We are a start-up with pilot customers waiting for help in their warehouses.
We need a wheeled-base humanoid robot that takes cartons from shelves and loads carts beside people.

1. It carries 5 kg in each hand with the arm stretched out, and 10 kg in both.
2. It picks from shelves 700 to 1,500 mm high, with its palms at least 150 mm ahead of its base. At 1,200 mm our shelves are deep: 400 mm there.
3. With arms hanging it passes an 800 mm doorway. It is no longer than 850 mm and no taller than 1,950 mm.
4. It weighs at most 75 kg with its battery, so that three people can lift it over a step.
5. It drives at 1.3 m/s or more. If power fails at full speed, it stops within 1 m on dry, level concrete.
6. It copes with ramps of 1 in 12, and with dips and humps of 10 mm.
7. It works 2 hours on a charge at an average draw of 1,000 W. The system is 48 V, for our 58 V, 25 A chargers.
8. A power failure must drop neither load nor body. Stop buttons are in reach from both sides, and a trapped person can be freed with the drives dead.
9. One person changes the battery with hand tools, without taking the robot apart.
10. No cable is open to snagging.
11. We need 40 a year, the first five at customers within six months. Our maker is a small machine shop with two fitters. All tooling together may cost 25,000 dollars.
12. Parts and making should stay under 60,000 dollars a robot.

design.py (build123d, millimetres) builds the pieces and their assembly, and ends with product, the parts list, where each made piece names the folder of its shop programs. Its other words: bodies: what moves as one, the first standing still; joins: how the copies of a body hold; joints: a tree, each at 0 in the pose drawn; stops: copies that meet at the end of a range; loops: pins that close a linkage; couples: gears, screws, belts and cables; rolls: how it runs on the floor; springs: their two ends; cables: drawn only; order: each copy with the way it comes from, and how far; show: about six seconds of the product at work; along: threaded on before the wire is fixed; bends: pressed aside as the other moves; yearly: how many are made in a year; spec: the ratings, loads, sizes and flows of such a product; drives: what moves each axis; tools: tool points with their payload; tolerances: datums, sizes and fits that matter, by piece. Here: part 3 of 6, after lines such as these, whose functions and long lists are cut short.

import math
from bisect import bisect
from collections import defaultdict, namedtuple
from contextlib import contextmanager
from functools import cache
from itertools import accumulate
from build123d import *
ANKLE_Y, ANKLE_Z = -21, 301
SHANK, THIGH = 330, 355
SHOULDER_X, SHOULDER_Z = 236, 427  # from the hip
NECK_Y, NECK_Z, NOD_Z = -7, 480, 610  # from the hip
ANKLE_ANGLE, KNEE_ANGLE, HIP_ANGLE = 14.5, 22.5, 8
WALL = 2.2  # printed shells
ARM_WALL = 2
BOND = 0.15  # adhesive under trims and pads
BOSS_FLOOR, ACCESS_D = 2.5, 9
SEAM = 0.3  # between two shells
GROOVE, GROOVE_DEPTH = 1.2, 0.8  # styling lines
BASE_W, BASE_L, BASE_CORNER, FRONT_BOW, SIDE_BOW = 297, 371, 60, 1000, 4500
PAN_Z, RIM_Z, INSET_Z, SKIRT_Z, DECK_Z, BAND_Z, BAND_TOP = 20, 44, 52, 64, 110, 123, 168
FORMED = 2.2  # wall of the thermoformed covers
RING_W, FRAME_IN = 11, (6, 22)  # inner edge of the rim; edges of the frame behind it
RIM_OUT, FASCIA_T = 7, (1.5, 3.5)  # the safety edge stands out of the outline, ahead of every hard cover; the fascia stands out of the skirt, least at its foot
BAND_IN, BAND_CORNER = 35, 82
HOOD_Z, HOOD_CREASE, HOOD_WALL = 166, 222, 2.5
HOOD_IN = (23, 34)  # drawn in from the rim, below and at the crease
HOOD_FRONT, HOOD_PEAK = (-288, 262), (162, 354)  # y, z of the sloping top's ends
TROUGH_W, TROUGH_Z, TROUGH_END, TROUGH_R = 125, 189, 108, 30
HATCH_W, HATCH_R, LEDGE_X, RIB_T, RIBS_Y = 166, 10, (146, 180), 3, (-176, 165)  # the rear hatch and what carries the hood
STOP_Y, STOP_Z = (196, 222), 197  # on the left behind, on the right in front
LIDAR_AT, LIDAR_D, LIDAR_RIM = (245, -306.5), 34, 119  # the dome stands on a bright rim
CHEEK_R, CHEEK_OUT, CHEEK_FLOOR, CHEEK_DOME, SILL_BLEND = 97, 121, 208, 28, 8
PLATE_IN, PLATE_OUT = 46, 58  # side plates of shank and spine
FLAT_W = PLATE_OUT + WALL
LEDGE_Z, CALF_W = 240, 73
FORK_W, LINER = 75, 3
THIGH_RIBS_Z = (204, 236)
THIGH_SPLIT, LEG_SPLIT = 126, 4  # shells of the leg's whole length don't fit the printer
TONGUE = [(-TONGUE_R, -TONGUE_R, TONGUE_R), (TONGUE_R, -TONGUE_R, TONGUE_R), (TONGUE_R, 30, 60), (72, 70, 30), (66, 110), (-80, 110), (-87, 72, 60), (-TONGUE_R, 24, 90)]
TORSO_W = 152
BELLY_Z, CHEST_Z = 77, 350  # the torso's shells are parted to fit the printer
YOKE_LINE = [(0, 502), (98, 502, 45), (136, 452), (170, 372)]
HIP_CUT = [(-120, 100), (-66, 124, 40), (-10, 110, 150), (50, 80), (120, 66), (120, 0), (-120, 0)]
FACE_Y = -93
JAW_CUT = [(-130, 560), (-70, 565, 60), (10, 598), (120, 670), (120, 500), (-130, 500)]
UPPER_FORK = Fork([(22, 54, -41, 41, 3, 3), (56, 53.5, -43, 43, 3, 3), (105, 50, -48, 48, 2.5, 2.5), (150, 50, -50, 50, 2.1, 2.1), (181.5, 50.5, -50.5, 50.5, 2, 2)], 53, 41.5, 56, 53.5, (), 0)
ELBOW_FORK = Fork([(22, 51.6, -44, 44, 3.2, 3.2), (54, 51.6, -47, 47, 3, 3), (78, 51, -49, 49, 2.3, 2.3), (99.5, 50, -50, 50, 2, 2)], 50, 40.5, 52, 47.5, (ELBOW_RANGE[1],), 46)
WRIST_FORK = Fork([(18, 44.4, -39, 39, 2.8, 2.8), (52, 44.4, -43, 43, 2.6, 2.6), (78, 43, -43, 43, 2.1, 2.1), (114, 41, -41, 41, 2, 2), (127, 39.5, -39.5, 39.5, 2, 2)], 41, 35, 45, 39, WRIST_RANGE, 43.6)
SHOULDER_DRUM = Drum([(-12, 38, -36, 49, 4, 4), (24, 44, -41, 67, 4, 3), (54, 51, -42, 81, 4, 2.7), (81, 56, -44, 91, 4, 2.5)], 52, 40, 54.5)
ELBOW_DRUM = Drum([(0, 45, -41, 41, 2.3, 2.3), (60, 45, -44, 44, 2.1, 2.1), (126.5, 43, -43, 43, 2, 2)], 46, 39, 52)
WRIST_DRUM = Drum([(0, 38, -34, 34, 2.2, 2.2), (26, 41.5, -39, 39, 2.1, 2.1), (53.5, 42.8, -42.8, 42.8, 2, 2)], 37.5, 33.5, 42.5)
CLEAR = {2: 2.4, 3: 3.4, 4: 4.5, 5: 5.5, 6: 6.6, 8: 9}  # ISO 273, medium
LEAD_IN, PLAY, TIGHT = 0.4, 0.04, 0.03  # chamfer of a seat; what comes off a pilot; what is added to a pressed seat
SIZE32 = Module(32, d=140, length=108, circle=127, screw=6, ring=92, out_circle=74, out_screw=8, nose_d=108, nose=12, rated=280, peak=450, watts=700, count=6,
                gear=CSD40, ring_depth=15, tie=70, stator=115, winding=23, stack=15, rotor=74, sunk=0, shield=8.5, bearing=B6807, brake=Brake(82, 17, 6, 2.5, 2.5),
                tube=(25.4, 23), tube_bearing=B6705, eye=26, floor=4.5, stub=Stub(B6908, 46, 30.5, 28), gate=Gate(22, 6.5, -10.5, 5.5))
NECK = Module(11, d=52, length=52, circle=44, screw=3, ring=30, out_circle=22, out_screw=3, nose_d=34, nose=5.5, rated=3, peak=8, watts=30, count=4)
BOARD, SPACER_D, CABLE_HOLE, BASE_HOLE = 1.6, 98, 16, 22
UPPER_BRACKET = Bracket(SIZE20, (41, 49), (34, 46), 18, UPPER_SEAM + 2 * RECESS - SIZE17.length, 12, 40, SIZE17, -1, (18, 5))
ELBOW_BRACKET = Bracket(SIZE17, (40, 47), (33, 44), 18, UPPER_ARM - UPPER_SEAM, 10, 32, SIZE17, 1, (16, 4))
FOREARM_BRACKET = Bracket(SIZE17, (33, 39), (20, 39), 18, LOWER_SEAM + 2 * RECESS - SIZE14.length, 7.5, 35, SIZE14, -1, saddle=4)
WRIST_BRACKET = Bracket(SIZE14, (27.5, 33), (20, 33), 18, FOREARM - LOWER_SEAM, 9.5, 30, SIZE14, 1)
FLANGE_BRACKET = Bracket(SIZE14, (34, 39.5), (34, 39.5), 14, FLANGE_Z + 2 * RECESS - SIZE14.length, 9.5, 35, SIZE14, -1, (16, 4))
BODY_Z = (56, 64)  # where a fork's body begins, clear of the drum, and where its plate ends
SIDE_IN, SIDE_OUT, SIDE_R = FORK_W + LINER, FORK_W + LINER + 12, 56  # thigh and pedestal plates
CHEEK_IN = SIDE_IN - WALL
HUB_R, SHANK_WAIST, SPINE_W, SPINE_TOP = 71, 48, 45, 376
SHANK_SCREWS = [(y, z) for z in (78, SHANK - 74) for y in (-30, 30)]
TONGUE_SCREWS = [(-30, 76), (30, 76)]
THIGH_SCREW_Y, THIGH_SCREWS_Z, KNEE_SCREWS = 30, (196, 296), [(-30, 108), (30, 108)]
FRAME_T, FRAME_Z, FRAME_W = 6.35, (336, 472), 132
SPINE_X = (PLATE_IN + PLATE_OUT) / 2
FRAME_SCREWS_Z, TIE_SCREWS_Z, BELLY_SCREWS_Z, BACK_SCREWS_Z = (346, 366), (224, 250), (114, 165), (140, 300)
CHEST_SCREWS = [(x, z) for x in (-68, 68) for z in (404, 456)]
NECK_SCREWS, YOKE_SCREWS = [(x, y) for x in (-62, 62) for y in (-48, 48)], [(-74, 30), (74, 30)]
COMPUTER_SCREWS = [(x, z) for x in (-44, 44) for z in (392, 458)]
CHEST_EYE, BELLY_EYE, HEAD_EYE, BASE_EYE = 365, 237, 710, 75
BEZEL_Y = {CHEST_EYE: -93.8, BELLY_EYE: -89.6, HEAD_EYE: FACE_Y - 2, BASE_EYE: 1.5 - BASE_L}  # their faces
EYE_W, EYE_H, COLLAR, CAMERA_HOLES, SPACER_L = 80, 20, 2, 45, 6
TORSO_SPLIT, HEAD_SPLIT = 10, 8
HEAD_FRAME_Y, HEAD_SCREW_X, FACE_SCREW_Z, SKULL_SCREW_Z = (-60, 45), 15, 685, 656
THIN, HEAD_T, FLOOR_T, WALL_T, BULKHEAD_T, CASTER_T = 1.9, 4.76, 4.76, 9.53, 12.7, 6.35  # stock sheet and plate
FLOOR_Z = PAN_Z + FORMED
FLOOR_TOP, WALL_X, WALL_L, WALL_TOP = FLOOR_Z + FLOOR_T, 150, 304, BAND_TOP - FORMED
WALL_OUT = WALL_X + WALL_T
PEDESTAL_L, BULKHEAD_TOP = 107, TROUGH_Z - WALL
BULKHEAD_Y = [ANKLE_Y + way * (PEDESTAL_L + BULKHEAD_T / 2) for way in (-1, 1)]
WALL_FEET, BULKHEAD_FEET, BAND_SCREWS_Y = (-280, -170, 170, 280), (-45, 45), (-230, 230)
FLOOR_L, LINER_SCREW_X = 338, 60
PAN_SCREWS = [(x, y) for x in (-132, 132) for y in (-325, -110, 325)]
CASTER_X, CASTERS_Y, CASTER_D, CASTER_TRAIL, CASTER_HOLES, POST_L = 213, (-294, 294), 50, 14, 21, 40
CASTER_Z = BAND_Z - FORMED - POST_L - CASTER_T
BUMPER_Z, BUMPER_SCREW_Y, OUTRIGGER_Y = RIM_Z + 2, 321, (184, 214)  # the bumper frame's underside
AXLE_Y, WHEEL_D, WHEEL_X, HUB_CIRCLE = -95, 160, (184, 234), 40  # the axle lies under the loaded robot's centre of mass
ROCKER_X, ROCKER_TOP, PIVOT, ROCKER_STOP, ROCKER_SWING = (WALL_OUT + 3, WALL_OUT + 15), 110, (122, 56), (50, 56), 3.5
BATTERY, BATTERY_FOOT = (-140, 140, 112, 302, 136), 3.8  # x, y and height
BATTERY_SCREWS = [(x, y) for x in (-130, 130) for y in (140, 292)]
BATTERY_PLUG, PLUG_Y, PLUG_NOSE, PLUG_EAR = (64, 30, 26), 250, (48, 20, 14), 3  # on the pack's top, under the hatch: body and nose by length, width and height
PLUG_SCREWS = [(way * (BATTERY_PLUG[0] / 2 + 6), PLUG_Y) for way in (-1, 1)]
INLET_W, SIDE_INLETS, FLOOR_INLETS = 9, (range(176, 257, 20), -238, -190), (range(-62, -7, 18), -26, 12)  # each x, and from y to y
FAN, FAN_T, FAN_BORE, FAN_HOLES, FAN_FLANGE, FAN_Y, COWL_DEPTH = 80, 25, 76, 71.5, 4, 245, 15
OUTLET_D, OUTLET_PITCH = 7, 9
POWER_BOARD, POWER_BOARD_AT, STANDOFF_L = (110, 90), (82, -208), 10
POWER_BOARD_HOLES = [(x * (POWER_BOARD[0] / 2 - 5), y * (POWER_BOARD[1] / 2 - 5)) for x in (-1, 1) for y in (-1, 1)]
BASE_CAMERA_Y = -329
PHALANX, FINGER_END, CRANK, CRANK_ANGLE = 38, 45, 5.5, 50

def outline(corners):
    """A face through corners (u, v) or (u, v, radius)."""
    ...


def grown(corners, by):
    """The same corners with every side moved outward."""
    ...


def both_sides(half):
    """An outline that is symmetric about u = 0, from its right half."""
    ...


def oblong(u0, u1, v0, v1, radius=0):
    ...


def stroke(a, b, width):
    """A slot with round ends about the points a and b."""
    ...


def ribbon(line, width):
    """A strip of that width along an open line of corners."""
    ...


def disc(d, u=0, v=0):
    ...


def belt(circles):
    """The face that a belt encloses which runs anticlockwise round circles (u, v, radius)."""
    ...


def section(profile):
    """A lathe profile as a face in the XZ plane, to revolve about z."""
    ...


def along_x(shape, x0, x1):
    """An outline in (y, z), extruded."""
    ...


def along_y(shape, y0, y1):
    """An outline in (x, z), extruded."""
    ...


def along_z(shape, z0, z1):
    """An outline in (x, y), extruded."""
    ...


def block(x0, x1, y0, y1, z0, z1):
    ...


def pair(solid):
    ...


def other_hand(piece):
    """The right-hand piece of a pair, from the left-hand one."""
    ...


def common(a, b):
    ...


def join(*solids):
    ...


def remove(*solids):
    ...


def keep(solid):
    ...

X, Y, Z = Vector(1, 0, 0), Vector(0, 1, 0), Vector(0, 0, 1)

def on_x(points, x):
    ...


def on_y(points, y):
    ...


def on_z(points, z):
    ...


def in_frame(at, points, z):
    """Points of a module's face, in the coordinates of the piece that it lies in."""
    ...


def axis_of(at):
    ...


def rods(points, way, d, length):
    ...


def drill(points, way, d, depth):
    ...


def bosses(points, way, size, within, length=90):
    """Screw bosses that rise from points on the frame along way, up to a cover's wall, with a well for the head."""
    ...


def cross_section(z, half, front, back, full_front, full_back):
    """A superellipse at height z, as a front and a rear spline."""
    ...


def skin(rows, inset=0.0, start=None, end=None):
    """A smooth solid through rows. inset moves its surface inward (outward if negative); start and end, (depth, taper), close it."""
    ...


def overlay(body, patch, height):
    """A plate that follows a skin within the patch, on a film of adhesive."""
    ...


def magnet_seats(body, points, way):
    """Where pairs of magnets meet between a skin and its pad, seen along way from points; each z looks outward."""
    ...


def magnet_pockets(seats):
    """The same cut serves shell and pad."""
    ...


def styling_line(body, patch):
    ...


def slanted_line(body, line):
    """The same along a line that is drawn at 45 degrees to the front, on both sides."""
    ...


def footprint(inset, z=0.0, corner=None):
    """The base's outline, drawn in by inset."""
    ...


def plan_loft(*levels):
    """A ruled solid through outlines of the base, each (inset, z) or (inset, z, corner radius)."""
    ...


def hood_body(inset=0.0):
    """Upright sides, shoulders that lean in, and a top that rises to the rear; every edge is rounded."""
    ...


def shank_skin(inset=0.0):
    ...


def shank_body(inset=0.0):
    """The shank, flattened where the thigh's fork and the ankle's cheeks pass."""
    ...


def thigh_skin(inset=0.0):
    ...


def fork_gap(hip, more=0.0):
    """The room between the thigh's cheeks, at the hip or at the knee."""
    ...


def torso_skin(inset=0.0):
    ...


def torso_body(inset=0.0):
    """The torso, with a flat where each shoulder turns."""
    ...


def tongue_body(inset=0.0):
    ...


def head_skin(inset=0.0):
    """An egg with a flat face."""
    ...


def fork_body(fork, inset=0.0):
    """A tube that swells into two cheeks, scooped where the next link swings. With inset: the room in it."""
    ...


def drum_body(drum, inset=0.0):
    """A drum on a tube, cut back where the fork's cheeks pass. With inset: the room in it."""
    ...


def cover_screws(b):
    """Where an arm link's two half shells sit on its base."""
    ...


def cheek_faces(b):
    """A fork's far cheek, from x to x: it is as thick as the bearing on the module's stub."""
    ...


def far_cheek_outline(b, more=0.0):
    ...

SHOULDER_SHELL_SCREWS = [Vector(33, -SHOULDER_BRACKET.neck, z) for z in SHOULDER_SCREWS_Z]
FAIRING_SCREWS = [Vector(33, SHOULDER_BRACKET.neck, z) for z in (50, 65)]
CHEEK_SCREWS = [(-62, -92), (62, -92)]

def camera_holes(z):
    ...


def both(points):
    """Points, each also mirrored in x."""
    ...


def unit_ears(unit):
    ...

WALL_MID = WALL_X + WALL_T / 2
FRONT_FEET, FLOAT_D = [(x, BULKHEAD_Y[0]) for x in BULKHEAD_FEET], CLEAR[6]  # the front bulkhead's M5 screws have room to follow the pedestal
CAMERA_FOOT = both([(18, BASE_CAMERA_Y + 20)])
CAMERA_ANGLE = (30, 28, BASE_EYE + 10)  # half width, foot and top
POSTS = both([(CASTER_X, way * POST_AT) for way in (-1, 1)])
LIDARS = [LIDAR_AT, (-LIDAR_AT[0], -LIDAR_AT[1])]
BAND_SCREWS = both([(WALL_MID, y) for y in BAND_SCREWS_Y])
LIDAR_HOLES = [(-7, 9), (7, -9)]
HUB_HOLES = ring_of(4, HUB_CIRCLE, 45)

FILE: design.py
def make_hub_stator():
    """Flange, axle, stator and brake of the hub motor; z = 0 is the rocker's face."""
    gap, width = WHEEL_X[0] - ROCKER_X[1], WHEEL_X[1] - WHEEL_X[0]
    with BuildPart() as stator:
        revolve(section([(5, 0), (27, 0), (27, gap + 8), (56, gap + 8), (56, gap + width - 8), (5, gap + width - 8)]), Axis.Z)
        drill(on_z(HUB_HOLES, 0), Z, 6, 14)
    return stator.part


def make_hub_wheel():
    gap, width, r = WHEEL_X[0] - ROCKER_X[1], WHEEL_X[1] - WHEEL_X[0], WHEEL_D / 2
    with BuildPart() as wheel:
        revolve(section([(27.1, gap), (r, gap, 6), (r, gap + width, 6), (0, gap + width), (0, gap + width - 7.9), (56.5, gap + width - 7.9), (56.5, gap + 7.9), (27.1, gap + 7.9)]), Axis.Z)
    return wheel.part


def plug_outline(size, more=0.0):
    """Two of its corners are rounded more, which keys the plug."""
    a, b = size[0] / 2 + more, size[1] / 2 + more
    return [(-a, PLUG_Y - b, 2), (a, PLUG_Y - b, 2), (a, PLUG_Y + b, 8), (-a, PLUG_Y + b, 8)]

def make_battery_plug():
    """Shrouded poles for the load and the charger, and contacts for the key switch; two screws lock it."""
    top = FLOOR_TOP + BATTERY[4]
    with BuildPart() as plug:
        join(along_z(plug_outline(BATTERY_PLUG), top, top + BATTERY_PLUG[2]), along_z(plug_outline(PLUG_NOSE), top - PLUG_NOSE[2], top), along_z(stroke(*PLUG_SCREWS, 12), top, top + PLUG_EAR))
        drill(on_z(PLUG_SCREWS, top), Z, CLEAR[4], PLUG_EAR)
    return plug.part


def make_battery():
    """It is screwed down by four feet in its corners, and lifts out by two grips. Its one socket is in its top, and its leads pass a notch in its front."""
    x0, x1, y0, y1, height = BATTERY
    top = FLOOR_TOP + height
    with BuildPart() as pack:
        join(along_z(oblong(x0, x1, y0, y1, 10), FLOOR_TOP, top))
        remove(block(-60, 60, y0, y0 + 22, FLOOR_TOP, top), *pair(along_z(oblong(92, 116, 162, 252, 8), top - 24, top)))
        remove(along_z(plug_outline(PLUG_NOSE, 0.3), top - PLUG_NOSE[2] - 1, top))
        drill(on_z(PLUG_SCREWS, top), -Z, 4, 9)
        drill(on_z(BATTERY_SCREWS, top), -Z, 24, height - BATTERY_FOOT)
        drill(on_z(BATTERY_SCREWS, FLOOR_TOP), Z, CLEAR[4], BATTERY_FOOT)
    return pack.part


def make_unit(unit, fins=0):
    """A bought box with two ears and a socket on top."""
    a, b = unit.length / 2, unit.width / 2
    with BuildPart() as box:
        join(along_z(oblong(-a - 10, a + 10, -min(b, 12), min(b, 12), 3), 0, 2), along_z(oblong(-a, a, -b, b, 2), 0, unit.height - 4))
        join(block(-9, 9, -5, 5, unit.height - 4, unit.height))
        for k in range(fins):
            for side in (1, -1):
                join(block(side * (a - 4 - 7 * k), side * (a - 6 - 7 * k), -b + 2, b - 2, unit.height - 4, unit.height))
        drill([(x - unit.x, 0, 0) for x, _ in unit_ears(unit)], Z, CLEAR[4], 2)
    return box.part


FAN_SCREWS = [(x * FAN_HOLES / 2, y * FAN_HOLES / 2) for x in (-1, 1) for y in (-1, 1)]


def make_fan():
    """It blows along +z through its face at z = 0. Its blades are left out"""
    with BuildPart() as fan:
        join(along_z(oblong(-FAN / 2, FAN / 2, -FAN / 2, FAN / 2, 4), -FAN_T, 0))
        drill([(0, 0, 0)], -Z, FAN_BORE, FAN_T)
        join(*rods([(0, 0, 0)], -Z, 32, FAN_T - 2), *[block(-FAN / 2 + 1, FAN / 2 - 1, -1.5, 1.5, -3, 0).rotate(Axis.Z, angle) for angle in (0, 90)])
        drill(on_z(FAN_SCREWS, 0), -Z, CLEAR[3], FAN_T)
        drill(on_z(FAN_SCREWS, -FAN_FLANGE), -Z, 11, FAN_T)
    return fan.part


def make_power_board():
    with BuildPart() as board:
        with BuildSketch():
            RectangleRounded(*POWER_BOARD, 3)
            with Locations(POWER_BOARD_HOLES):
                Circle(1.6, mode=Mode.SUBTRACT)
        extrude(amount=BOARD)
    return board.part


def make_camera_foot():
    y, z, t, (half, depth, top) = BASE_CAMERA_Y, FLOOR_TOP, THIN, CAMERA_ANGLE
    with BuildPart() as foot:
        join(along_x([(y, top), (y, z, 2 * t), (y + depth, z), (y + depth, z + t), (y + t, z + t, t), (y + t, top)], -half, half))
        drill(on_y(camera_holes(BASE_EYE), y), Y, CLEAR[3], t)
        drill([(0, y, BASE_EYE)], Y, 10, t)
        drill(on_z(CAMERA_FOOT, z), Z, CLEAR[4], t)
    return foot.part


def make_camera(width, size, holes):
    """A stereo depth camera that looks along +z from its back at z = 0."""
    with BuildPart() as camera:
        with BuildSketch():
            SlotOverall(width, size)
        extrude(amount=size)
        drill(on_z([(k * width / 3.4, 0) for k in (-1, 0, 1)], size), -Z, size * 0.4, 1)
        drill(on_z([(-holes / 2, 0), (holes / 2, 0)], 0), Z, 3, 7)
    return camera.part


def make_lidar():
    with BuildPart() as lidar:
        top = LIDAR_RIM - CASTER_Z - CASTER_T
        revolve(section([(0, 0), (LIDAR_D / 2, 0), (LIDAR_D / 2, top, 0.5), (0, top)]), Axis.Z)
        drill(on_z(LIDAR_HOLES, 0), Z, 3, 8)
    return lidar.part


def make_lidar_dome():
    with BuildPart() as dome:
        r, foot = LIDAR_D / 2 - 0.5, LIDAR_RIM - CASTER_Z - CASTER_T
        revolve(Plane.XZ * outline([(0, foot), (r, foot), (r, foot + r, r - 1), (0, foot + r)]), Axis.Z)
    return dome.part


def make_panel_part(head, height):
    """A 22 mm panel device; z = 0 is the panel's face."""
    with BuildPart() as device:
        stem = [(14, 6), (12, 8), (12, height - 13), (head / 2, height - 12, 1), (head / 2, height - 2, 1), (head / 2 - 6, height)] if head > 30 else [(14, 3), (head / 2, 3), (head / 2, height, 1)]
        revolve(section([(0, -34), (10, -34), (10, -14), (11, -14), (11, 0), (14, 0), *stem, (0, height)]), Axis.Z)
    return device.part


# ================================================================ covers of the base
def tray(low, high, radius, inset, upside_down=False):
    """A drafted tray between two outlines (inset, z, corner), rounded at its closed end; inset gives the room in it."""
    lean = (high[0] - low[0]) / abs(high[1] - low[1])
    way = -1 if upside_down else 1
    more = inset * math.hypot(1, lean)
    past = 8 * bool(inset)
    ends = [(low[0] + more - lean * past, low[1] - way * past), (high[0] + more - lean * inset, high[1] - way * inset)]
    solid = plan_loft(*[(i, z, low[2] - (i - low[0])) for i, z in ends])
    return solid.fillet(radius - inset, solid.faces().sort_by(Axis.Z)[0 if upside_down else -1].edges())


def pan_body(inset=0.0):
    return tray((2, RIM_Z - BOND, BASE_CORNER - 2), (7, PAN_Z), 6, inset, upside_down=True)


def skirt_body(inset=0.0):
    return tray((2, SKIRT_Z + BOND, BASE_CORNER - 2), (9, DECK_Z), 5, inset)


def deck_body(inset=0.0):
    return tray((10.5, DECK_Z + BOND, BASE_CORNER - 10.5), (BAND_IN - 6, BAND_Z), 10, inset)


def band_body(inset=0.0):
    return tray((BAND_IN, BAND_Z + BOND, BAND_CORNER), (BAND_IN + 2, BAND_TOP), 5, inset)


def pan_openings():
    """For casters and wheels, and air inlets."""
    slots = [(side * x, *SIDE_INLETS[1:]) for side in (1, -1) for x in SIDE_INLETS[0]] + [(x, *FLOOR_INLETS[1:]) for x in FLOOR_INLETS[0]]
    return [*(disc(85, x, y) for x, y in both([(CASTER_X, y) for y in CASTERS_Y])),
            *(outline(oblong(side * (WHEEL_X[0] - 6), side * (WHEEL_X[1] + 6), AXLE_Y - 72, AXLE_Y + 72, 10)) for side in (1, -1)),
            *(outline(stroke((x, y0), (x, y1), INLET_W)) for x, y0, y1 in slots)]


SKIRT_OPENING, SKIRT_NOTCH = 24, (oblong(-EYE_W / 2 - 2 * COLLAR, EYE_W / 2 + 2 * COLLAR, -BASE_L - 12, -BASE_L + 22, 10), BASE_EYE + EYE_H / 2 + COLLAR + 0.6)
DECK_OPENING = both_sides([(168, -310, 10), (168, AXLE_Y - 86, 10), (243, AXLE_Y - 86, 14), (243, 160, 14), (168, 160, 10), (168, 310, 10)])
BAND_OPENING = both_sides([(142, -306, 12), (142, -160, 10), (241, -160, 14), (241, 160, 14), (142, 160, 10), (142, 306, 12)])
LIDAR_HOLE = LIDAR_D + 1


def make_belly_pan():
    with BuildPart() as pan:
        add(pan_body())
        remove(pan_body(FORMED))
        remove(*[along_z(opening, 0, FLOOR_Z + 1) for opening in pan_openings()])
        drill(on_z(PAN_SCREWS, 0), Z, CLEAR[3], FLOOR_Z + 1)
        drill(on_z(FRONT_FEET, 0), Z, 13, FLOOR_Z + 1)
    return pan.part


def make_bumper_rim():
    """A rubber safety edge, whose slot grips the bumper frame. It switches after 1.5 and can give 7.5 before a cover is met; its contact chamber is left out"""
    with BuildPart() as rim:
        add(plan_loft((0, RIM_Z - 4), (-RIM_OUT, RIM_Z + 1), (-RIM_OUT, INSET_Z)))
        extrude(Face(footprint(RING_W, RIM_Z)), INSET_Z - RIM_Z, dir=Z, mode=Mode.SUBTRACT)
        extrude(Face(footprint(1.5, RIM_Z)), 5, dir=-Z, mode=Mode.SUBTRACT)
        extrude(Face(footprint(FRAME_IN[0], BUMPER_Z)), FLOOR_T, dir=Z, mode=Mode.SUBTRACT)
    return rim.part


def make_skirt_inset():
    """A foam strip on the rim, so that a knock doesn't reach the skirt."""
    with BuildPart() as strip:
        add(plan_loft((1.5 - RIM_OUT, INSET_Z), (0.5, SKIRT_Z)))
        extrude(Face(footprint(RING_W, INSET_Z)), SKIRT_Z - INSET_Z, dir=Z, mode=Mode.SUBTRACT)
    return strip.part


def make_skirt():
    with BuildPart() as skirt:
        add(skirt_body())
        remove(skirt_body(FORMED), along_z(Face(footprint(SKIRT_OPENING)), DECK_Z - 6, BAND_Z), along_z(SKIRT_NOTCH[0], 0, SKIRT_NOTCH[1]))
        drill(on_z(LIDARS, DECK_Z - 6), Z, LIDAR_HOLE, 10)
    return skirt.part


def eye(z, more=COLLAR + 0.2):
    """The outline of a camera's bezel, grown; as it stands, a shell's opening for the collar."""
    return stroke((-(EYE_W - EYE_H) / 2, z), ((EYE_W - EYE_H) / 2, z), EYE_H + 2 * more)


def bezel_collar(z, depth):
    """Seats the bezel in a trim, stiffens the trim and locates it in its shell."""
    join(along_y(eye(z, COLLAR), BEZEL_Y[z] + 1.5, BEZEL_Y[z] + depth))
    remove(along_y(eye(z, 0.1), BEZEL_Y[z] - 5, 0))


def make_fascia():
    with BuildPart() as fascia:
        add(plan_loft((2 - FASCIA_T[0], SKIRT_Z), (9 - FASCIA_T[1], DECK_Z)))
        keep(along_y(both_sides([(166, SKIRT_Z), (164, SKIRT_Z + 3), (158, SKIRT_Z + 5, 6), (143, 89, 14)]), -400, -300))
        remove(plan_loft((2 - BOND, SKIRT_Z), (9 - BOND, DECK_Z)))
        bezel_collar(BASE_EYE, 14)
        remove(block(-EYE_W, EYE_W, -400, -300, 0, SKIRT_Z))
    return fascia.part


def make_deck():
    with BuildPart() as deck:
        add(deck_body())
        remove(deck_body(FORMED), along_z(DECK_OPENING, DECK_Z, BAND_TOP))
        drill(on_z(LIDARS, DECK_Z - 1), Z, LIDAR_HOLE, 30)
        drill(on_z(POSTS, DECK_Z), Z, CLEAR[4], 30)
    return deck.part


def make_band():
    with BuildPart() as band:
        add(band_body())
        remove(band_body(FORMED), along_z(BAND_OPENING, BAND_TOP - 6, BAND_TOP + 1))
        drill(on_z(BAND_SCREWS, BAND_Z), Z, CLEAR[4], 50)
    return band.part


TROUGH = [(-TROUGH_W, TROUGH_Z, TROUGH_R), (TROUGH_W, TROUGH_Z, TROUGH_R), (TROUGH_W, 420), (-TROUGH_W, 420)]
HATCH = both_sides([(HATCH_W, TROUGH_END, HATCH_R), (HATCH_W, BASE_L + 20)])
HATCH_DEVICES = {"Joint selector": 7.2, "Brake release": 3.6, "Reset button": 0, "Main switch": -3.6, "Charging socket": -7.2}  # degrees round the rear's bow


def trough(more=0.0):
    return along_y(grown(TROUGH, more), -420, TROUGH_END + more)


def wall_seat(centre, bow, out, z=STOP_Z):
    """On the hood's upright wall, where it bows about centre; z looks outward."""
    lean = (HOOD_IN[1] - HOOD_IN[0]) / (HOOD_CREASE - HOOD_Z + 10)
    return Plane(centre + out * (bow - HOOD_IN[0] - lean * (z - HOOD_Z + 10)) + Z * z, z_dir=out + Z * lean)


def rear_wall_seat(angle, z=STOP_Z):
    return wall_seat(Vector(0, BASE_L - FRONT_BOW), FRONT_BOW, Y.rotate(Axis.Z, angle), z)


STOP_SEATS = [wall_seat(Vector(side * (BASE_W - SIDE_BOW), 0), SIDE_BOW, side * X.rotate(Axis.Z, math.degrees(math.asin(y / SIDE_BOW)))) for side, y in zip((1, -1), STOP_Y)]
HATCH_SEATS = {name: rear_wall_seat(angle) for name, angle in HATCH_DEVICES.items()}


def hatch_screws(side):
    """On the hatch's rear slope and on its rear wall; each z looks outward."""
    point, normal = max(hood_body().find_intersection_points(Axis((side * (LEDGE_X[0] + 7), RIBS_Y[1] + 34, 0), Z)), key=lambda hit: hit[0].Z)
    return [Plane(point, z_dir=normal), rear_wall_seat(-side * 9.2, STOP_Z - 10)]


@cache
def fan_seat():
    """On the hatch's rear slope; z looks outward."""
    point, normal = max(hood_body().find_intersection_points(Axis((0, FAN_Y, 0), Z)), key=lambda hit: hit[0].Z)
    return Plane(point, x_dir=X, z_dir=(0, normal.Y, normal.Z))


def outlet_holes():
    """A round field of holes that no finger passes."""
    grid = [(OUTLET_PITCH * (i + j % 2 / 2), OUTLET_PITCH * j * math.sqrt(3) / 2) for i in range(-5, 6) for j in range(-5, 6)]
    return [fan_seat().from_local_coords((u, v, 3)) for u, v in grid if math.hypot(u, v) < (FAN_BORE - OUTLET_D) / 2]


def make_fan_cowl():
    """Is bonded under the hatch's outlet, and gives the fan a flat seat."""
    at, half = fan_seat().location, FAN / 2 + 1
    with BuildPart() as cowl:
        join(at * along_z(oblong(-half, half, -half, half, 5), -COWL_DEPTH, 0))
        keep(hood_body(HOOD_WALL + BOND))
        drill([at.position], -axis_of(at), FAN_BORE, COWL_DEPTH)
        drill(in_frame(at, FAN_SCREWS, -COWL_DEPTH), axis_of(at), 2.3, 10)
    return cowl.part


def panel_holes(seats, d):
    remove(*[rod for plane in seats for rod in rods([plane.origin + plane.z_dir * 3], -plane.z_dir, d, 10)])


def make_hood():
    """Open behind, where the hatch closes it, so that it slides forward off the finished robot."""
    with BuildPart() as hood:
        add(hood_body())
        remove(hood_body(HOOD_WALL), block(-400, 400, -400, 400, 0, HOOD_Z))
        remove(along_y(TROUGH, -420, TROUGH_END + 1), along_z(HATCH, 0, 420))
        panel_holes(STOP_SEATS, 22.5)
    return hood.part


def make_hatch():
    """Over battery and main fuse, with the air outlet."""
    # Its seam runs over the hood's ridge to the trough, so that the hood can be formed open behind and drawn off past the leg
    with BuildPart() as hatch:
        add(common(hood_body(), along_z(grown(HATCH, -2 * SEAM), HOOD_Z, 420)))
        remove(hood_body(HOOD_WALL))
        panel_holes(HATCH_SEATS.values(), 22.5)
        panel_holes(hatch_screws(1) + hatch_screws(-1), CLEAR[4])
        drill(outlet_holes(), -fan_seat().z_dir, OUTLET_D, 10)
    return hatch.part


def hood_rib(y, window):
    """Stands on the band, over the side wall. Its flange is bonded under the hood, with a thicker film where the formed hood is curved."""
    x0, strip = LEDGE_X[0], lambda x1: block(LEDGE_X[0], x1, y - 8, y + RIB_T + 8, BAND_TOP, 420)
    join(*[common(hood_body(HOOD_WALL + film), strip(x1)).cut(hood_body(HOOD_WALL + RIB_T)) for film, x1 in ((BOND, LEDGE_X[1]), (0.6, BASE_W))])
    join(common(hood_body(HOOD_WALL + 1), block(x0, BASE_W, y, y + RIB_T, BAND_TOP, 420)).cut(along_y(window, y - 1, y + RIB_T + 1)))


@cache
def make_hood_rib(side):
    if side < 0:
        return other_hand(make_hood_rib(1))
    y = RIBS_Y[0]
    with BuildPart() as rib:
        hood_rib(y, [(170, 184, 8), (238, 184, 8), (236, 216, 8), (206, 262, 8), (170, 262, 8)])
        join(block(LEDGE_X[0], WALL_OUT + 4, y - 8, y + RIB_T + 8, BAND_TOP, BAND_TOP + RIB_T), common(hood_body(HOOD_WALL + 1), block(WALL_X + 2, WALL_X + 2 + RIB_T, y - 8, y + RIB_T + 8, BAND_TOP, 420)))
    return rib.part


@cache
def make_hatch_cheek(side):
    """Carries the hood's rear end on the side wall, and the hatch on a ledge with two threaded inserts."""
    if side < 0:
        return other_hand(make_hatch_cheek(1))
    (x0, x1), y, screw = LEDGE_X, RIBS_Y[1], Vector(WALL_MID, BAND_SCREWS_Y[1], BAND_TOP)
    web = [(y, BAND_TOP), (screw.Y + 14, BAND_TOP), (screw.Y + 14, 420), (y, 420)]
    with BuildPart() as cheek:
        add(common(hood_body(HOOD_WALL + BOND), block(x0, x1, TROUGH_END + 20, BASE_L, BAND_TOP + 4, 420)).cut(hood_body(HOOD_WALL + RIB_T)))
        hood_rib(y, [(168, 184, 8), (236, 184, 8), (234, 216, 8), (184, 318, 8), (168, 318, 8)])
        join(common(hood_body(HOOD_WALL + 1), along_x(web, x0, x0 + RIB_T)).cut(along_x([(y + 16, 186, 8), (screw.Y, 186, 8), (screw.Y, 280, 8), (y + 16, 316, 8)], 0, BASE_W)))
        join(block(x0, screw.X + 9, y - 8, screw.Y + 14, BAND_TOP, BAND_TOP + RIB_T))
        drill([screw], Z, CLEAR[4], RIB_T)
        drill([screw + Z * RIB_T], Z, ACCESS_D, 200)
        for plane in hatch_screws(1):
            join(*rods([plane.origin - plane.z_dir * (HOOD_WALL + 0.4)], -plane.z_dir, 11, 11))
            drill([plane.origin], -plane.z_dir, 5.04, HOOD_WALL + 9.5)
    return cheek.part


def make_trough_liner(front):
    """Two lengths that meet behind the ankle's cheeks, as one doesn't fit the printer."""
    y = BULKHEAD_Y[0 if front else 1]
    with BuildPart() as liner:
        add(trough(WALL))
        join(trough(18).cut(hood_body(HOOD_WALL + LINER + BOND)))
        keep(hood_body(HOOD_WALL + BOND))
        remove(block(-200, 200, -420, HOOD_FRONT[0] + 30, 0, 420).cut(hood_body(HOOD_WALL + 0.6)))
        remove(trough(), block(-200, 200, ANKLE_Y + (-SEAM if front else SEAM), 420 if front else -420, 0, 420))
        remove(block(-TROUGH_W + 0.5, TROUGH_W - 0.5, ANKLE_Y - CHEEK_R - 2, ANKLE_Y + CHEEK_R + 2, 0, 300), block(-200, 200, -420, 420, 0, BULKHEAD_TOP - 6))
        drill([(x, y, BULKHEAD_TOP) for x in (-LINER_SCREW_X, LINER_SCREW_X)], Z, CLEAR[4], WALL)
    return liner.part


def cheek_outline(inset=0.0):
    r, foot = CHEEK_R - inset, TROUGH_Z - 4 - ANKLE_Z
    return [(-r, foot), (r, foot), (r, r, r), (-r, r, r)]


def make_ankle_cheek():
    """A seam parts its rim from its dome. Left and right are the same piece; its origin is on the ankle's axis."""
    def body(inset):
        solid = along_x(cheek_outline(inset), CHEEK_IN - bool(inset), CHEEK_OUT - inset)
        return solid.fillet(CHEEK_DOME - inset, solid.faces().sort_by(Axis.X)[-1].edges().sort_by(Axis.Z)[1:])

    with BuildPart() as cheek:
        add(body(0))
        join(Solid.make_cone(62, 56, 2, Plane((CHEEK_OUT, 0, 0), z_dir=X)))
        remove(body(WALL))
        seam = CHEEK_OUT - CHEEK_DOME - 2 * GROOVE
        remove(along_x(cheek_outline(-2), seam, seam + GROOVE).cut(along_x(cheek_outline(GROOVE_DEPTH), 0, CHEEK_OUT)))
        bosses(on_x(CHEEK_SCREWS, SIDE_OUT), X, 4, body(1))
    return cheek.part


def make_ankle_liner():
    """The dark inner face of a cheek with half of the sill; left and right are the same piece."""
    r, sill, foot = CHEEK_R - WALL - 0.3, CHEEK_FLOOR - ANKLE_Z, TROUGH_Z - 4 - ANKLE_Z
    with BuildPart() as liner:
        join(along_x(cheek_outline(WALL + 0.3), CHEEK_IN, CHEEK_IN + WALL))
        join(along_x([(-r, foot), (WALL - r, foot), (WALL - r, sill - WALL), (r - WALL, sill - WALL), (r - WALL, foot), (r, foot), (r, sill, 4), (-r, sill, 4)], SEAM / 2, CHEEK_IN))
        join(along_y([(CHEEK_IN + 1, sill - 1), (CHEEK_IN + 1, sill + SILL_BLEND), (CHEEK_IN, sill + SILL_BLEND), (CHEEK_IN, sill, SILL_BLEND), (CHEEK_IN - SILL_BLEND, sill),
                      (CHEEK_IN - SILL_BLEND, sill - 1)], 4 - r, r - 4))
        drill([(CHEEK_IN, 0, 0)], X, SPACER_D + 4, WALL)
        drill(on_x([(y, z) for y, z in SHANK_SCREWS if z < LEDGE_Z], CHEEK_IN), X, ACCESS_D, WALL)  # for the shank shells' screws
    return liner.part


# ================================================================ covers of leg, torso and head
def side_of(side, gap=SEAM / 2):
    """All that lies to the left (1) or right (-1) of the middle."""
    return block(side * gap, side * 400, -400, 400, -400, 900)


def between(z0, z1, y0=-400, y1=400):
    return block(-400, 400, y0, y1, z0, z1)


@cache
def shank_shell():
    return shank_body().cut(shank_body(WALL)).cut(*slanted_line(shank_skin, [(108, 203), (50, 194, 80), (2, 172, 40), (-18, 130, 40), (-18, -44)]))


def shank_screws(way, upper, side):
    return [Vector(side * PLATE_OUT, y, z) for y, z in SHANK_SCREWS if y * way > 0 and (z > LEDGE_Z) == upper]


def joint_ports(z):
    """Openings for a leg module's output spacer and for its stub."""
    drill([(0, 0, z)], X, SPACER_D + 4, 100)
    drill([(0, 0, z)], -X, SIZE32.stub.d + 6, 100)


def make_shank_shell(way, upper):
    """A quarter of the shank, in front (-1) or behind (1). Its screws lie behind the cheeks."""
    with BuildPart() as shell:
        add(shank_shell())
        keep(block(-200, 200, LEG_SPLIT + way * SEAM / 2, way * 200, LEDGE_Z - 10 + (SEAM if upper else 0), 500 if upper else -100))
        joint_ports(SHANK if upper else 0)
        for side in (1, -1):
            if upper:
                drill(shank_screws(way, upper, side), side * X, CLEAR[4], WALL)
            else:
                bosses(shank_screws(way, upper, side), side * X, 4, shank_body(WALL / 2))
    return shell.part


def make_knee_pad():
    with BuildPart() as pad:
        add(overlay(shank_skin, along_y(both_sides([(31, 164, 16), (54, 240, 160), (48, 360, 14)]), -130, -40), 4.5))
    return pad.part


@cache
def thigh_shell():
    return thigh_skin().cut(thigh_skin(WALL)).cut(fork_gap(True), fork_gap(False))


def thigh_screws(way, side):
    return [Vector(side * SIDE_OUT, way * THIGH_SCREW_Y, z) for z in THIGH_SCREWS_Z]


@cache
def thigh_magnets(side):
    return magnet_seats(thigh_skin(), on_x([(y, z) for y in (-28, 28) for z in (145, 230, 270)], 0), side * X)

def make_thigh_shell(way):
    """In front (-1) or behind (1). Its screws lie under the side pads."""
    with BuildPart() as shell:
        add(thigh_shell())
        keep(block(-200, 200, LEG_SPLIT + way * SEAM / 2, way * 200, THIGH_SPLIT + SEAM, 500))
        ribs = [block(-200, 200, way * (SIDE_R + 14), way * 200, z, z + WALL) for z in THIGH_RIBS_Z]  # across the web between the forks
        join(*[common(thigh_skin(WALL / 2), rib) for rib in ribs])
        for side in (1, -1):
            bosses(thigh_screws(way, side), side * X, 4, thigh_skin(WALL / 2))
        magnet_pockets(thigh_magnets(1) + thigh_magnets(-1))
    return shell.part


def make_knee_cheek():
    """The lower end of one of the thigh's cheeks; left and right are the same piece."""
    with BuildPart() as shell:
        add(thigh_shell())
        keep(block(0, 200, -200, 200, -100, THIGH_SPLIT))
        bosses(on_x(KNEE_SCREWS, SIDE_OUT), X, 4, thigh_skin(WALL / 2))
    return shell.part


def make_fork_liner(hip, side):
    """Half of the dark lining of a thigh fork."""
    with BuildPart() as liner:
        add(fork_gap(hip, LINER).cut(fork_gap(hip)))
        keep(side_of(side))
        keep(thigh_skin(WALL + 0.6))
        drill([(0, 0, THIGH if hip else 0)], side * X, SPACER_D + 4, 100)
        covered = [(y, THIGH + z) for y, z in TONGUE_SCREWS] if hip else [(y, z - SHANK) for y, z in SHANK_SCREWS if z > LEDGE_Z]
        drill(on_x(covered, 0), side * X, ACCESS_D, 100)  # a key reaches the next link's screws when the joint is straight
    return liner.part


@cache
def make_thigh_pad(side):
    if side < 0:
        return other_hand(make_thigh_pad(1))
    flank = along_x([(-110, 134), (-62, 96, 30), (42, 66, 10), (64, 200, 200), (60, 313, 10), (-60, 315, 30), (-110, 290)], 80, 160)
    front = along_y([(112, 40), (160, 40), (160, 340), (110, 340), (98, 240, 300), (100, 150, 200)], -130, 130)
    with BuildPart() as pad:
        add(overlay(thigh_skin, common(flank, front), 4))
        magnet_pockets(thigh_magnets(1))
    return pad.part


def make_knee_cap():
    """A ring and a chord are let into its face. Left and right are the same piece."""
    floor, ring, chord = 121 - GROOVE_DEPTH + 0.2, 47, 34
    half = math.sqrt((ring - GROOVE / 2) ** 2 - chord ** 2)
    with BuildPart() as cap:
        revolve(Plane.XY * outline([(100, 0), (100, 55), (118.5, 55), (121, 51, 3), (122, 5), (121, 4), (121, 0)]), Axis.X)
        remove(thigh_skin(-BOND))
        remove(along_x(Face(disc(2 * ring).outer_wire(), [disc(2 * (ring - GROOVE)).outer_wire()]), floor, 130))
        remove(along_x(oblong(-half, half, chord - GROOVE / 2, chord + GROOVE / 2), floor, 130))
    return cap.part


def make_tongue_shell(way):
    """The torso's lower end between the thigh's cheeks, in front (-1) or behind (1)."""
    with BuildPart() as shell:
        add(tongue_body())
        remove(tongue_body(WALL), between(104, 200), between(BELLY_Z - 0.3, 200, -200, -SPINE_W - 8))
        keep(between(-200, 200, LEG_SPLIT + way * SEAM / 2, way * 200))
        joint_ports(0)
        drill(on_x(TONGUE_SCREWS, -100), X, CLEAR[4], 200)
    return shell.part


def yoke_region(by=0.0):
    return along_y(grown(both_sides(YOKE_LINE + [(170, 600)]), by), -200, 200)


@cache
def torso_shell():
    openings = pair(along_x(HIP_CUT, FLAT_W + 0.3, 200)) + rods([(-200, 0, SHOULDER_Z)], X, 98, 400)
    flanks = slanted_line(torso_skin, [(112, 365), (78, 352, 100), (36, 321, 100), (13, 288, 80), (7, 240, 200), (7, 110)])
    return torso_body().cut(torso_body(WALL)).cut(*openings, between(0, BELLY_Z)).cut(*flanks)


FLANK_LIGHT, CHEST_LIGHT, CHEEK_LIGHT, BROW_LIGHT = ((-38, 259), (-14, 307)), ((-28, 447), (28, 447)), ((-50, 630), (-43, 654)), ((0, 731), (0, 739))
FLANK_LED_X, CHEST_LED_Y, CHEEK_LED_X, BROW_LED_Y = 133, -85.2, 59.7, -85.8


def middle_of(strip):
    return [(a + b) / 2 for a, b in zip(*strip)]


def torso_screws(way, heights):
    return on_y(both([(SPINE_X, z) for z in heights]), way * SPINE_W)


@cache
def torso_magnets(chest):
    return magnet_seats(torso_skin(), on_y(both([(36, 398), (36, 474)] if chest else [(28, 100), (28, 205)]), 0), -Y)


def make_belly_shell():
    with BuildPart() as shell:
        add(torso_shell())
        keep(between(0, CHEST_Z - SEAM, -200, TORSO_SPLIT))
        remove(along_y(eye(BELLY_EYE), -200, 0))
        bosses(torso_screws(-1, BELLY_SCREWS_Z), -Y, 4, torso_skin(WALL / 2))
        drill([(-200, *middle_of(FLANK_LIGHT))], X, 5.1, 400)
        magnet_pockets(torso_magnets(False))
    return shell.part


def make_chest_shell():
    with BuildPart() as shell:
        add(torso_shell())
        keep(between(CHEST_Z, 600, -200, TORSO_SPLIT))
        remove(yoke_region(SEAM), along_y(eye(CHEST_EYE), -200, 0))
        bosses(on_y(CHEST_SCREWS, -SPINE_W - FRAME_T), -Y, 4, torso_skin(WALL / 2))
        drill(on_y([middle_of(CHEST_LIGHT)], 0), -Y, 5.1, 200)
        magnet_pockets(torso_magnets(True))
    return shell.part


def make_back_shell(upper):
    with BuildPart() as shell:
        add(torso_shell())
        keep(between(*((CHEST_Z, 600) if upper else (BELLY_Z + 12, CHEST_Z - SEAM)), TORSO_SPLIT + SEAM, 200))
        if upper:
            remove(yoke_region(SEAM), along_y(oblong(-44, 44, 376, 474, 14), 60, 200))
            bosses(on_y(CHEST_SCREWS, SPINE_W + FRAME_T), Y, 4, torso_skin(WALL / 2))
        else:
            bosses(torso_screws(1, BACK_SCREWS_Z), Y, 4, torso_skin(WALL / 2))
            remove(*[along_y(stroke((-28, z), (28, z), 4), 60, 200) for z in range(190, 271, 10)])
    return shell.part


PACK_ROWS = [(356, 50, 60, 128, 3, 3), (400, 57, 66, 150, 3, 3), (490, 54, 82, 158, 3, 3), (565, 44, 96, 160, 2.8, 2.8)]
PACK_ARCH, PACK_ARCH_Y = oblong(-31, 31, 490, 554, 22), 118


def make_back_hump():
    """Its top shows behind the neck, as a rim round an arched recess."""
    with BuildPart() as hump:
        add(skin(PACK_ROWS, 0, end=(34, 0.6)))
        remove(along_y(PACK_ARCH, 0, PACK_ARCH_Y))
        remove(skin([(PACK_ROWS[0][0] + 6, *PACK_ROWS[0][1:]), *PACK_ROWS[1:]], WALL, end=(34, 0.6)).cut(along_y(grown(PACK_ARCH, WALL), 0, PACK_ARCH_Y + WALL)))
        remove(torso_skin(-BOND), *[along_y(stroke((-26, z), (26, z), 4), 135, 200) for z in range(410, 491, 10)])
    return hump.part


def neck_ring(z, half, front, back, inset=0.0):
    return cross_section(z, half - inset, NECK_Y + front + inset, NECK_Y + back - inset, 2.3, 2.2)


NECK_LOW, NECK_HIGH = (FRAME_Z[1] + NECK.nose, 54, -53, 62), (630, 38, -38, 46)


def neck_body(inset=0.0, past=0.0):
    ends = [[a + (a - b) * past / (NECK_HIGH[0] - NECK_LOW[0]) for a, b in zip(this, other)] for this, other in ((NECK_LOW, NECK_HIGH), (NECK_HIGH, NECK_LOW))]
    return Solid.make_loft([neck_ring(*end, inset) for end in ends], ruled=True)


def make_neck_sleeve():
    with BuildPart() as sleeve:
        add(neck_body())
        remove(neck_body(2, 1), block(0, 60, NECK_Y - 19, NECK_Y + 19, NOD_Z - 19, 700))  # a notch for the driver
    return sleeve.part


def make_shoulder_yoke():
    with BuildPart() as yoke:
        add(torso_shell())
        keep(yoke_region())
        remove(Solid.make_loft([neck_ring(500, 52, -51, 60, -1), neck_ring(545, 68, -50, 60, -1)], ruled=True))
        bosses(on_z(YOKE_SCREWS, NECK_LOW[0]), Z, 4, torso_skin(WALL / 2))
    return yoke.part


CHEST_PLATE = [(0, 382), (84, 382, 36), (129.5, 452, 5), (96, 496.5, 40), (48, 496.5), (33, 487, 8)]
CHEST_BAND = [(0, 351), (88, 351, 26), (131.5, 443), (128, 449), (0, 449)]
BELLY_PLATE = [(0, BELLY_Z), (56, BELLY_Z), (57, 150, 300), (52, 222, 22)]


def front_patch(half, by=0.0):
    return along_y(grown(both_sides(half), by), -200, -10)


def make_chest_plate():
    with BuildPart() as plate:
        add(overlay(torso_skin, front_patch(CHEST_PLATE), 2.6))
        remove(along_y(stroke(*CHEST_LIGHT, 13.4), -200, 0))
        magnet_pockets(torso_magnets(True))
    return plate.part


def make_chest_band():
    """The dark band under the chest plate, with the camera."""
    with BuildPart() as band:
        add(overlay(torso_skin, front_patch(CHEST_BAND).cut(front_patch(CHEST_PLATE, 0.2)), 1.6))
        bezel_collar(CHEST_EYE, 11)
    return band.part


def make_chest_trim():
    with BuildPart() as trim:
        strip = common(yoke_region(5.5).cut(yoke_region(0.2)).fuse(along_y(oblong(-52, 52, 484, 500), -200, 200)), between(396, 600, -200, -22))
        add(overlay(torso_skin, strip.cut(front_patch(CHEST_PLATE, 0.2), front_patch(CHEST_BAND, 0.2), *rods([(-200, 0, SHOULDER_Z)], X, 98, 400)), 2.2))
        keep(block(-TORSO_W, TORSO_W, -200, 0, 0, 600))
    return trim.part


def make_belly_plate():
    """Carries the tongue on up the belly."""
    with BuildPart() as plate:
        add(overlay(torso_skin, front_patch(BELLY_PLATE), 2.6))
        magnet_pockets(torso_magnets(False))
    return plate.part


def make_belly_surround():
    with BuildPart() as surround:
        add(overlay(torso_skin, front_patch([(0, 118), (59.5, 118), (62, 180, 300), (59, 251, 20)]).cut(front_patch(BELLY_PLATE, 0.2)), 1.6))
        bezel_collar(BELLY_EYE, 6.8)
    return surround.part


@cache
def make_hip_guard(side):
    """Closes the gap between the torso and the thigh's cheek."""
    if side < 0:
        return other_hand(make_hip_guard(1))
    with BuildPart() as guard:
        add(common(torso_skin(WALL + BOND), block(FLAT_W, 150, -120, 120, 64, 134)))
        remove(torso_skin(2 * WALL + BOND), block(FLAT_W + 6, 200, -200, 200, 0, 93).rotate(Axis.X, -HIP_ANGLE))
        join(along_x(grown(TONGUE, -7), FLAT_W, FLAT_W + WALL).cut(between(70, 200)))
        join(common(torso_skin(WALL + 1), block(FLAT_W, FLAT_W + WALL, -120, 120, 64, 134)))
        drill([(0, 0, 0)], X, SPACER_D + 4, 100)
        drill(on_x(TONGUE_SCREWS, 0), X, CLEAR[4], 100)
    return guard.part


def make_light_guide(body, strip, width, way, height=1.6):
    """A clear strip over an LED; way is the side of the skin that it lies on."""
    with BuildPart() as guide:
        patch = along_x(stroke(*strip, width), way.X * 30, way.X * 200) if way.X else along_y(stroke(*strip, width), -200, -20)
        add(overlay(body, patch, height))
    return guide.part


def make_led():
    with BuildPart() as led:
        revolve(section([(0, 0), (2.9, 0), (2.9, 1), (2.5, 1), (2.5, 8.6, 0.8), (0, 8.6)]), Axis.Z)
    return led.part


def make_camera_bezel():
    with BuildPart() as bezel:
        with BuildSketch():
            SlotOverall(EYE_W, EYE_H)
            SlotOverall(EYE_W - 7, EYE_H - 7, mode=Mode.SUBTRACT)
        extrude(amount=-6)
        with BuildSketch():
            SlotOverall(EYE_W - 3.6, EYE_H - 3.6)
        extrude(amount=-3, mode=Mode.SUBTRACT)
    return bezel.part


def make_camera_window():
    with BuildPart() as window:
        with BuildSketch(Plane.XY.offset(-3)):
            SlotOverall(EYE_W - 4, EYE_H - 4)
        extrude(amount=2)
    return window.part


def make_junction_block():
    """Fused outlets for arms, neck, computer and lights."""
    with BuildPart() as junction:
        join(along_z(oblong(-35, 35, -17, 17, 3), 0, 22))
        drill(on_z(camera_holes(0), 0), Z, 3, 8)
    return junction.part


def make_vision_computer():
    """With its finned cooler and fan."""
    with BuildPart() as computer:
        join(along_z(oblong(-50, 50, -40, 40, 5), 0, 3), along_z(oblong(-38, 38, -40, 40, 4), 3, 40), along_z(oblong(-30, 30, -30, 30, 5), 40, 52))
        drill([(0, 0, 52)], -Z, 56, 8)
        join(*rods([(0, 0, 44)], Z, 22, 7))
        drill([(x, z - 425, 0) for x, z in COMPUTER_SCREWS], Z, CLEAR[4], 3)
    return computer.part


@cache
def head_shell():
    return head_skin().cut(head_skin(WALL)).cut(along_x(JAW_CUT, -100, 100))


def make_face_shell():
    crown = along_x(ribbon([(-84, 720), (-66, 738, 40), (-30, 751, 80), (20, 753)], 2 * GROOVE), -100, 100)
    jaw = along_x(ribbon([(-120, 577), (-80, 580, 40), (-46, 599, 24), (-27, 692, 40), (-10, 716)], GROOVE), -100, 100)
    feet = on_y(both([(HEAD_SCREW_X, FACE_SCREW_Z)]), HEAD_FRAME_Y[0])
    with BuildPart() as face:
        add(head_shell())
        keep(between(500, 800, -200, HEAD_SPLIT))
        remove(styling_line(head_skin, crown), styling_line(head_skin, jaw), along_y(eye(HEAD_EYE), -200, -50))
        join(*rods(feet, -Y, 8, HEAD_FRAME_Y[0] - FACE_Y - 1))
        drill(feet, -Y, 2.3, 10)
        drill([(-100, *middle_of(CHEEK_LIGHT))], X, 5.1, 200)
        drill(on_y([middle_of(BROW_LIGHT)], -40), -Y, 5.1, 100)
    return face.part


def make_skull():
    with BuildPart() as skull:
        add(head_shell())
        keep(between(500, 800, HEAD_SPLIT + SEAM, 200))
        bosses(on_y(both([(HEAD_SCREW_X, SKULL_SCREW_Z)]), HEAD_FRAME_Y[1]), Y, 3, head_skin(WALL / 2))
    return skull.part


def make_visor():
    with BuildPart() as visor:
        add(overlay(head_skin, front_patch([(0, 689), (37.5, 689, 12), (46, 723)]), 1.4))
        bezel_collar(HEAD_EYE, 12)
    return visor.part


EAR = [(-18, 619), (30, 642, 14), (50, 690, 14), (30, 713, 6), (6, 689), (-7, 677, 8)]


def make_ear_panel(side):
    with BuildPart() as ear:
        add(overlay(head_skin, along_x(EAR, side * 30, side * 100), 1.8))
    return ear.part


def make_ear_trim(side):
    with BuildPart() as trim:
        add(overlay(head_skin, along_x(ribbon([(-17.5, 640), (-10, 679, 10), (4, 692)], 5), side * 30, side * 100).cut(along_x(grown(EAR, 0.2), -100, 100)), 2.2))
    return trim.part


# ================================================================ covers of the arms
FORKS = {"upper": UPPER_FORK, "elbow": ELBOW_FORK, "wrist": WRIST_FORK}
DRUMS = [SHOULDER_DRUM, ELBOW_DRUM, WRIST_DRUM]
CAP_BORE, CAP_CHORD = {"upper": 37, "elbow": 40, "wrist": 31}, 26
PLUG_Z = {"elbow": 88, "wrist": 53}  # a ring mark on the front
DRUM_SEAM_X, FOREARM_LINE = 31, [(-22, 42), (-22, 62, 10), (22, 62, 10), (22, 42)]  # lines round the elbow's drum and under it
FIN, FIN_GAP, FIN_ANGLES = 2, 0.2, (100, 180, 260)  # fins that stand each half shell on the metal
# Each link's screw across the seam (y, z), the height of its saddle on the twist module, and the heights of its air slots
Fitting = namedtuple("Fitting", "screw saddle vents")
FITTINGS = {UPPER_BRACKET: Fitting((-42.4, 130), 165, range(116, 157, 8)), ELBOW_BRACKET: Fitting((41, 66), None, ()), FOREARM_BRACKET: Fitting((-37.4, 104), 112, range(66, 95, 7)),
            WRIST_BRACKET: Fitting((33.5, 26), None, ()), FLANGE_BRACKET: Fitting((-37.4, 104), 112, range(66, 95, 7))}


@cache
def fork_shell(fork_name):
    fork = FORKS[fork_name]
    return fork_body(fork).cut(fork_body(fork, ARM_WALL))


@cache
def drum_shell(k):
    return drum_body(DRUMS[k]).cut(drum_body(DRUMS[k], ARM_WALL))


@cache
def arm_magnets():
    return magnet_seats(skin(UPPER_FORK.rows), on_y(both([(22, 80), (22, 150)]), 0), -Y)


def seam_tongues(rows):
    """On the drive side's half, at its open end: they reach under the far side's edge and keep the two in line."""
    end, reach = rows[-1][0], 4
    strip = lambda x: block(x, reach, -80, 80, end - 14, end - 1)
    room = skin(rows, ARM_WALL + 1.5)
    join(*common(skin(rows, ARM_WALL / 2), strip(SEAM)).cut(room).solids())
    join(*common(skin(rows, ARM_WALL + 0.25), strip(-reach)).cut(skin(rows, ARM_WALL + 1.4)).solids())


def fins(r0, r1, x0, x1):
    """Three radial fins about the hinge."""
    return [block(x0, x1, -FIN / 2, FIN / 2, r0 + FIN_GAP, r1).rotate(Axis.X, angle) for angle in FIN_ANGLES]


def shell_fittings(rows, b, side):
    """A screw into the base, one across the seam into the other half, a saddle on the twist module, and air slots beside its motor."""
    (y, z), saddle, vents = FITTINGS[b]
    within, seam = skin(rows, ARM_WALL / 2), Vector(side * SEAM / 2, y, z)
    bosses([cover_screws(b)[side < 0]], b.back * Y, 3, within)
    join(common(along_x(belt([(y, z, 4), (y + 12 * b.back, z, 5)]), *sorted((seam.X, side * 30))), within))
    if side > 0:
        drill([seam], X, 2.3, 9)
        seam_tongues(rows)
    else:
        drill([seam], -X, 3.2, BOSS_FLOOR)
        drill([seam - X * BOSS_FLOOR], -X, 6, 40)
    if saddle:
        join(common(within, block(side * 16, side * 60, -60, 60, saddle, saddle + FIN)).cut(*rods([(0, 0, 0)], Z, b.twist.d + 2 * FIN_GAP, 200)))
    if b is not UPPER_BRACKET or side > 0:
        way = -b.back if b is UPPER_BRACKET else b.back
        remove(*[along_y(stroke((side * 7, v), (side * 22, v), 3), *sorted((way * 20, way * 60))) for v in vents])


def make_fork_shell(fork_name, b, side):
    """Half of a forked link. Its cheek stands on the metal one by three fins and two pads."""
    fork, face = FORKS[fork_name], b.plate[1] if side > 0 else -cheek_faces(b)[1]
    with BuildPart() as shell:
        add(fork_shell(fork_name))
        keep(side_of(side))
        drill([(side * (fork.outer - ARM_WALL - 0.5), 0, 0)], side * X, 2 * CAP_BORE[fork_name], 5)
        way_in = far_cheek_outline(b, 0.5) if side < 0 else oblong(-b.neck - 2.5, b.neck + 2.5, 0, BODY_Z[1] + 2)
        remove(common(along_x(way_in, -fork.inner - 1, fork.inner), between(0, BODY_Z[1] + (2 if side > 0 else 4))))  # the metal cheek and the harness pass here
        if fork_name in PLUG_Z:
            remove(styling_line(lambda inset: skin(fork.rows, inset), along_y(Face(disc(11, 0, PLUG_Z[fork_name]).outer_wire(), [disc(8, 0, PLUG_Z[fork_name]).outer_wire()]), -b.back * 20, -b.back * 80)))
        join(*fins(b.hinge.ring / 2 + 3, fork.radius - 1, side * fork.inner, side * face))
        join(*[block(side * (face + FIN_GAP), side * (fork.outer - 1), y, y + FIN, CAP_BORE[fork_name] + 1, fork.radius - 3.5) for y in (-12, 10)])
        shell_fittings(fork.rows, b, side)
        if fork is UPPER_FORK:
            magnet_pockets(arm_magnets())
    return shell.part


def make_drum_shell(drum, b, side):
    """Half of a link with a drum. It stands on the hinge module by three fins, which keep off the warm motor."""
    with BuildPart() as shell:
        add(drum_shell(DRUMS.index(drum)))
        keep(side_of(side))
        join(*fins(b.hinge.d / 2, drum.radius - 1, side * 16, side * (drum.half - 8)))
        shell_fittings(drum.rows, b, side)
        if drum is ELBOW_DRUM:
            remove(along_x(Face(disc(2 * drum.radius + 2).outer_wire(), [disc(2 * (drum.radius - GROOVE_DEPTH)).outer_wire()]), side * DRUM_SEAM_X, side * (DRUM_SEAM_X + GROOVE)).cut(skin(drum.rows, -0.3)))
            remove(styling_line(lambda inset: skin(drum.rows, inset), along_y(ribbon(FOREARM_LINE, GROOVE), 20, 80)))
    return shell.part


def make_shoulder_shell(upper):
    """The grey fairing over the shoulder, which runs on round the drum in a rounded tongue, and the white shell under it."""
    def top(by):
        side_view = along_x(grown([(34, 100), (34, 20), (-18, -20), (-18, -70), (120, -70), (120, 100)], by), -80, 80)
        return side_view.cut(block(-80, 80, -40, 20, -70, -30).cut(along_z(grown(oblong(-SHOULDER_DRUM.half - 1, SHOULDER_DRUM.half + 1, -18, 60, 16), by), -70, -30)))

    within = skin(SHOULDER_DRUM.rows, ARM_WALL / 2)
    with BuildPart() as shell:
        add(drum_shell(DRUMS.index(SHOULDER_DRUM)))
        if upper:
            keep(top(0))
            join(*[common(post, within) for post in rods(FAIRING_SCREWS, Y, 9, 90)])
            drill(FAIRING_SCREWS, Y, 2.3, 9)
        else:
            remove(top(SEAM))
            bosses(SHOULDER_SHELL_SCREWS, -Y, 3, within)
            remove(*[along_y(stroke((-20, z), (20, z), 3), -60, -20) for z in (56, 62, 68, 74)])  # air slots in the armpit
    return shell.part


def make_arm_pad():
    with BuildPart() as pad:
        add(overlay(lambda inset: skin(UPPER_FORK.rows, inset), along_y(both_sides([(33, 57, 10), (41, 100, 200), (37, 166, 10)]), -80, -10), 2.4))
        magnet_pockets(arm_magnets())
    return pad.part

def make_arm_cap(fork_name):
    """A round cap that is bonded into a cheek; z = 0 is the cheek's face. The shoulder's has a chord let into it, on the side of the elbow."""
    r = FORKS[fork_name].radius
    face = {"upper": [(43, 0), (43, 2.5), (40, 4.5), (13, 5.5), (12.5, 4.8), (0, 4.8)], "elbow": [(r - 4, 0), (r - 4, 1.2), (r - 0.5, 1.2), (r - 0.5, 5), (r - 3.5, 7.5), (r - 8, 7.5), (r - 10, 6.5), (14, 5.5), (13, 4.8), (0, 4.8)],
            "wrist": [(r - 3.5, 0), (r - 3.5, 1.4), (r - 5, 2.2), (11, 2.6), (10.5, 2.1), (0, 2.1)]}[fork_name]
    bore = CAP_BORE[fork_name] - 0.1
    inside = {"upper": 2.8, "elbow": 3, "wrist": 0.6}[fork_name]
    with BuildPart() as cap:
        revolve(section([(0, inside), (bore - 1.5, inside), (bore - 1.5, -1.6), (bore, -1.6, LEAD_IN), (bore, 0), *face]), Axis.Z)
        if fork_name == "upper":
            remove(along_z(stroke((CAP_CHORD, -CAP_CHORD), (CAP_CHORD, CAP_CHORD), GROOVE), 5 - GROOVE_DEPTH, 10))
    return cap.part


# ================================================================ the bought hand
CRANK_X, CRANK_Z = CRANK * math.sin(math.radians(CRANK_ANGLE)), CRANK * math.cos(math.radians(CRANK_ANGLE))
ROD = math.hypot(2 * CRANK_X, PHALANX)
FINGER_BACK = [(7.8, -7.5), (10.5, -7.5, 2.5), (10.5, 7.5, 2.5), (7.8, 7.5)]
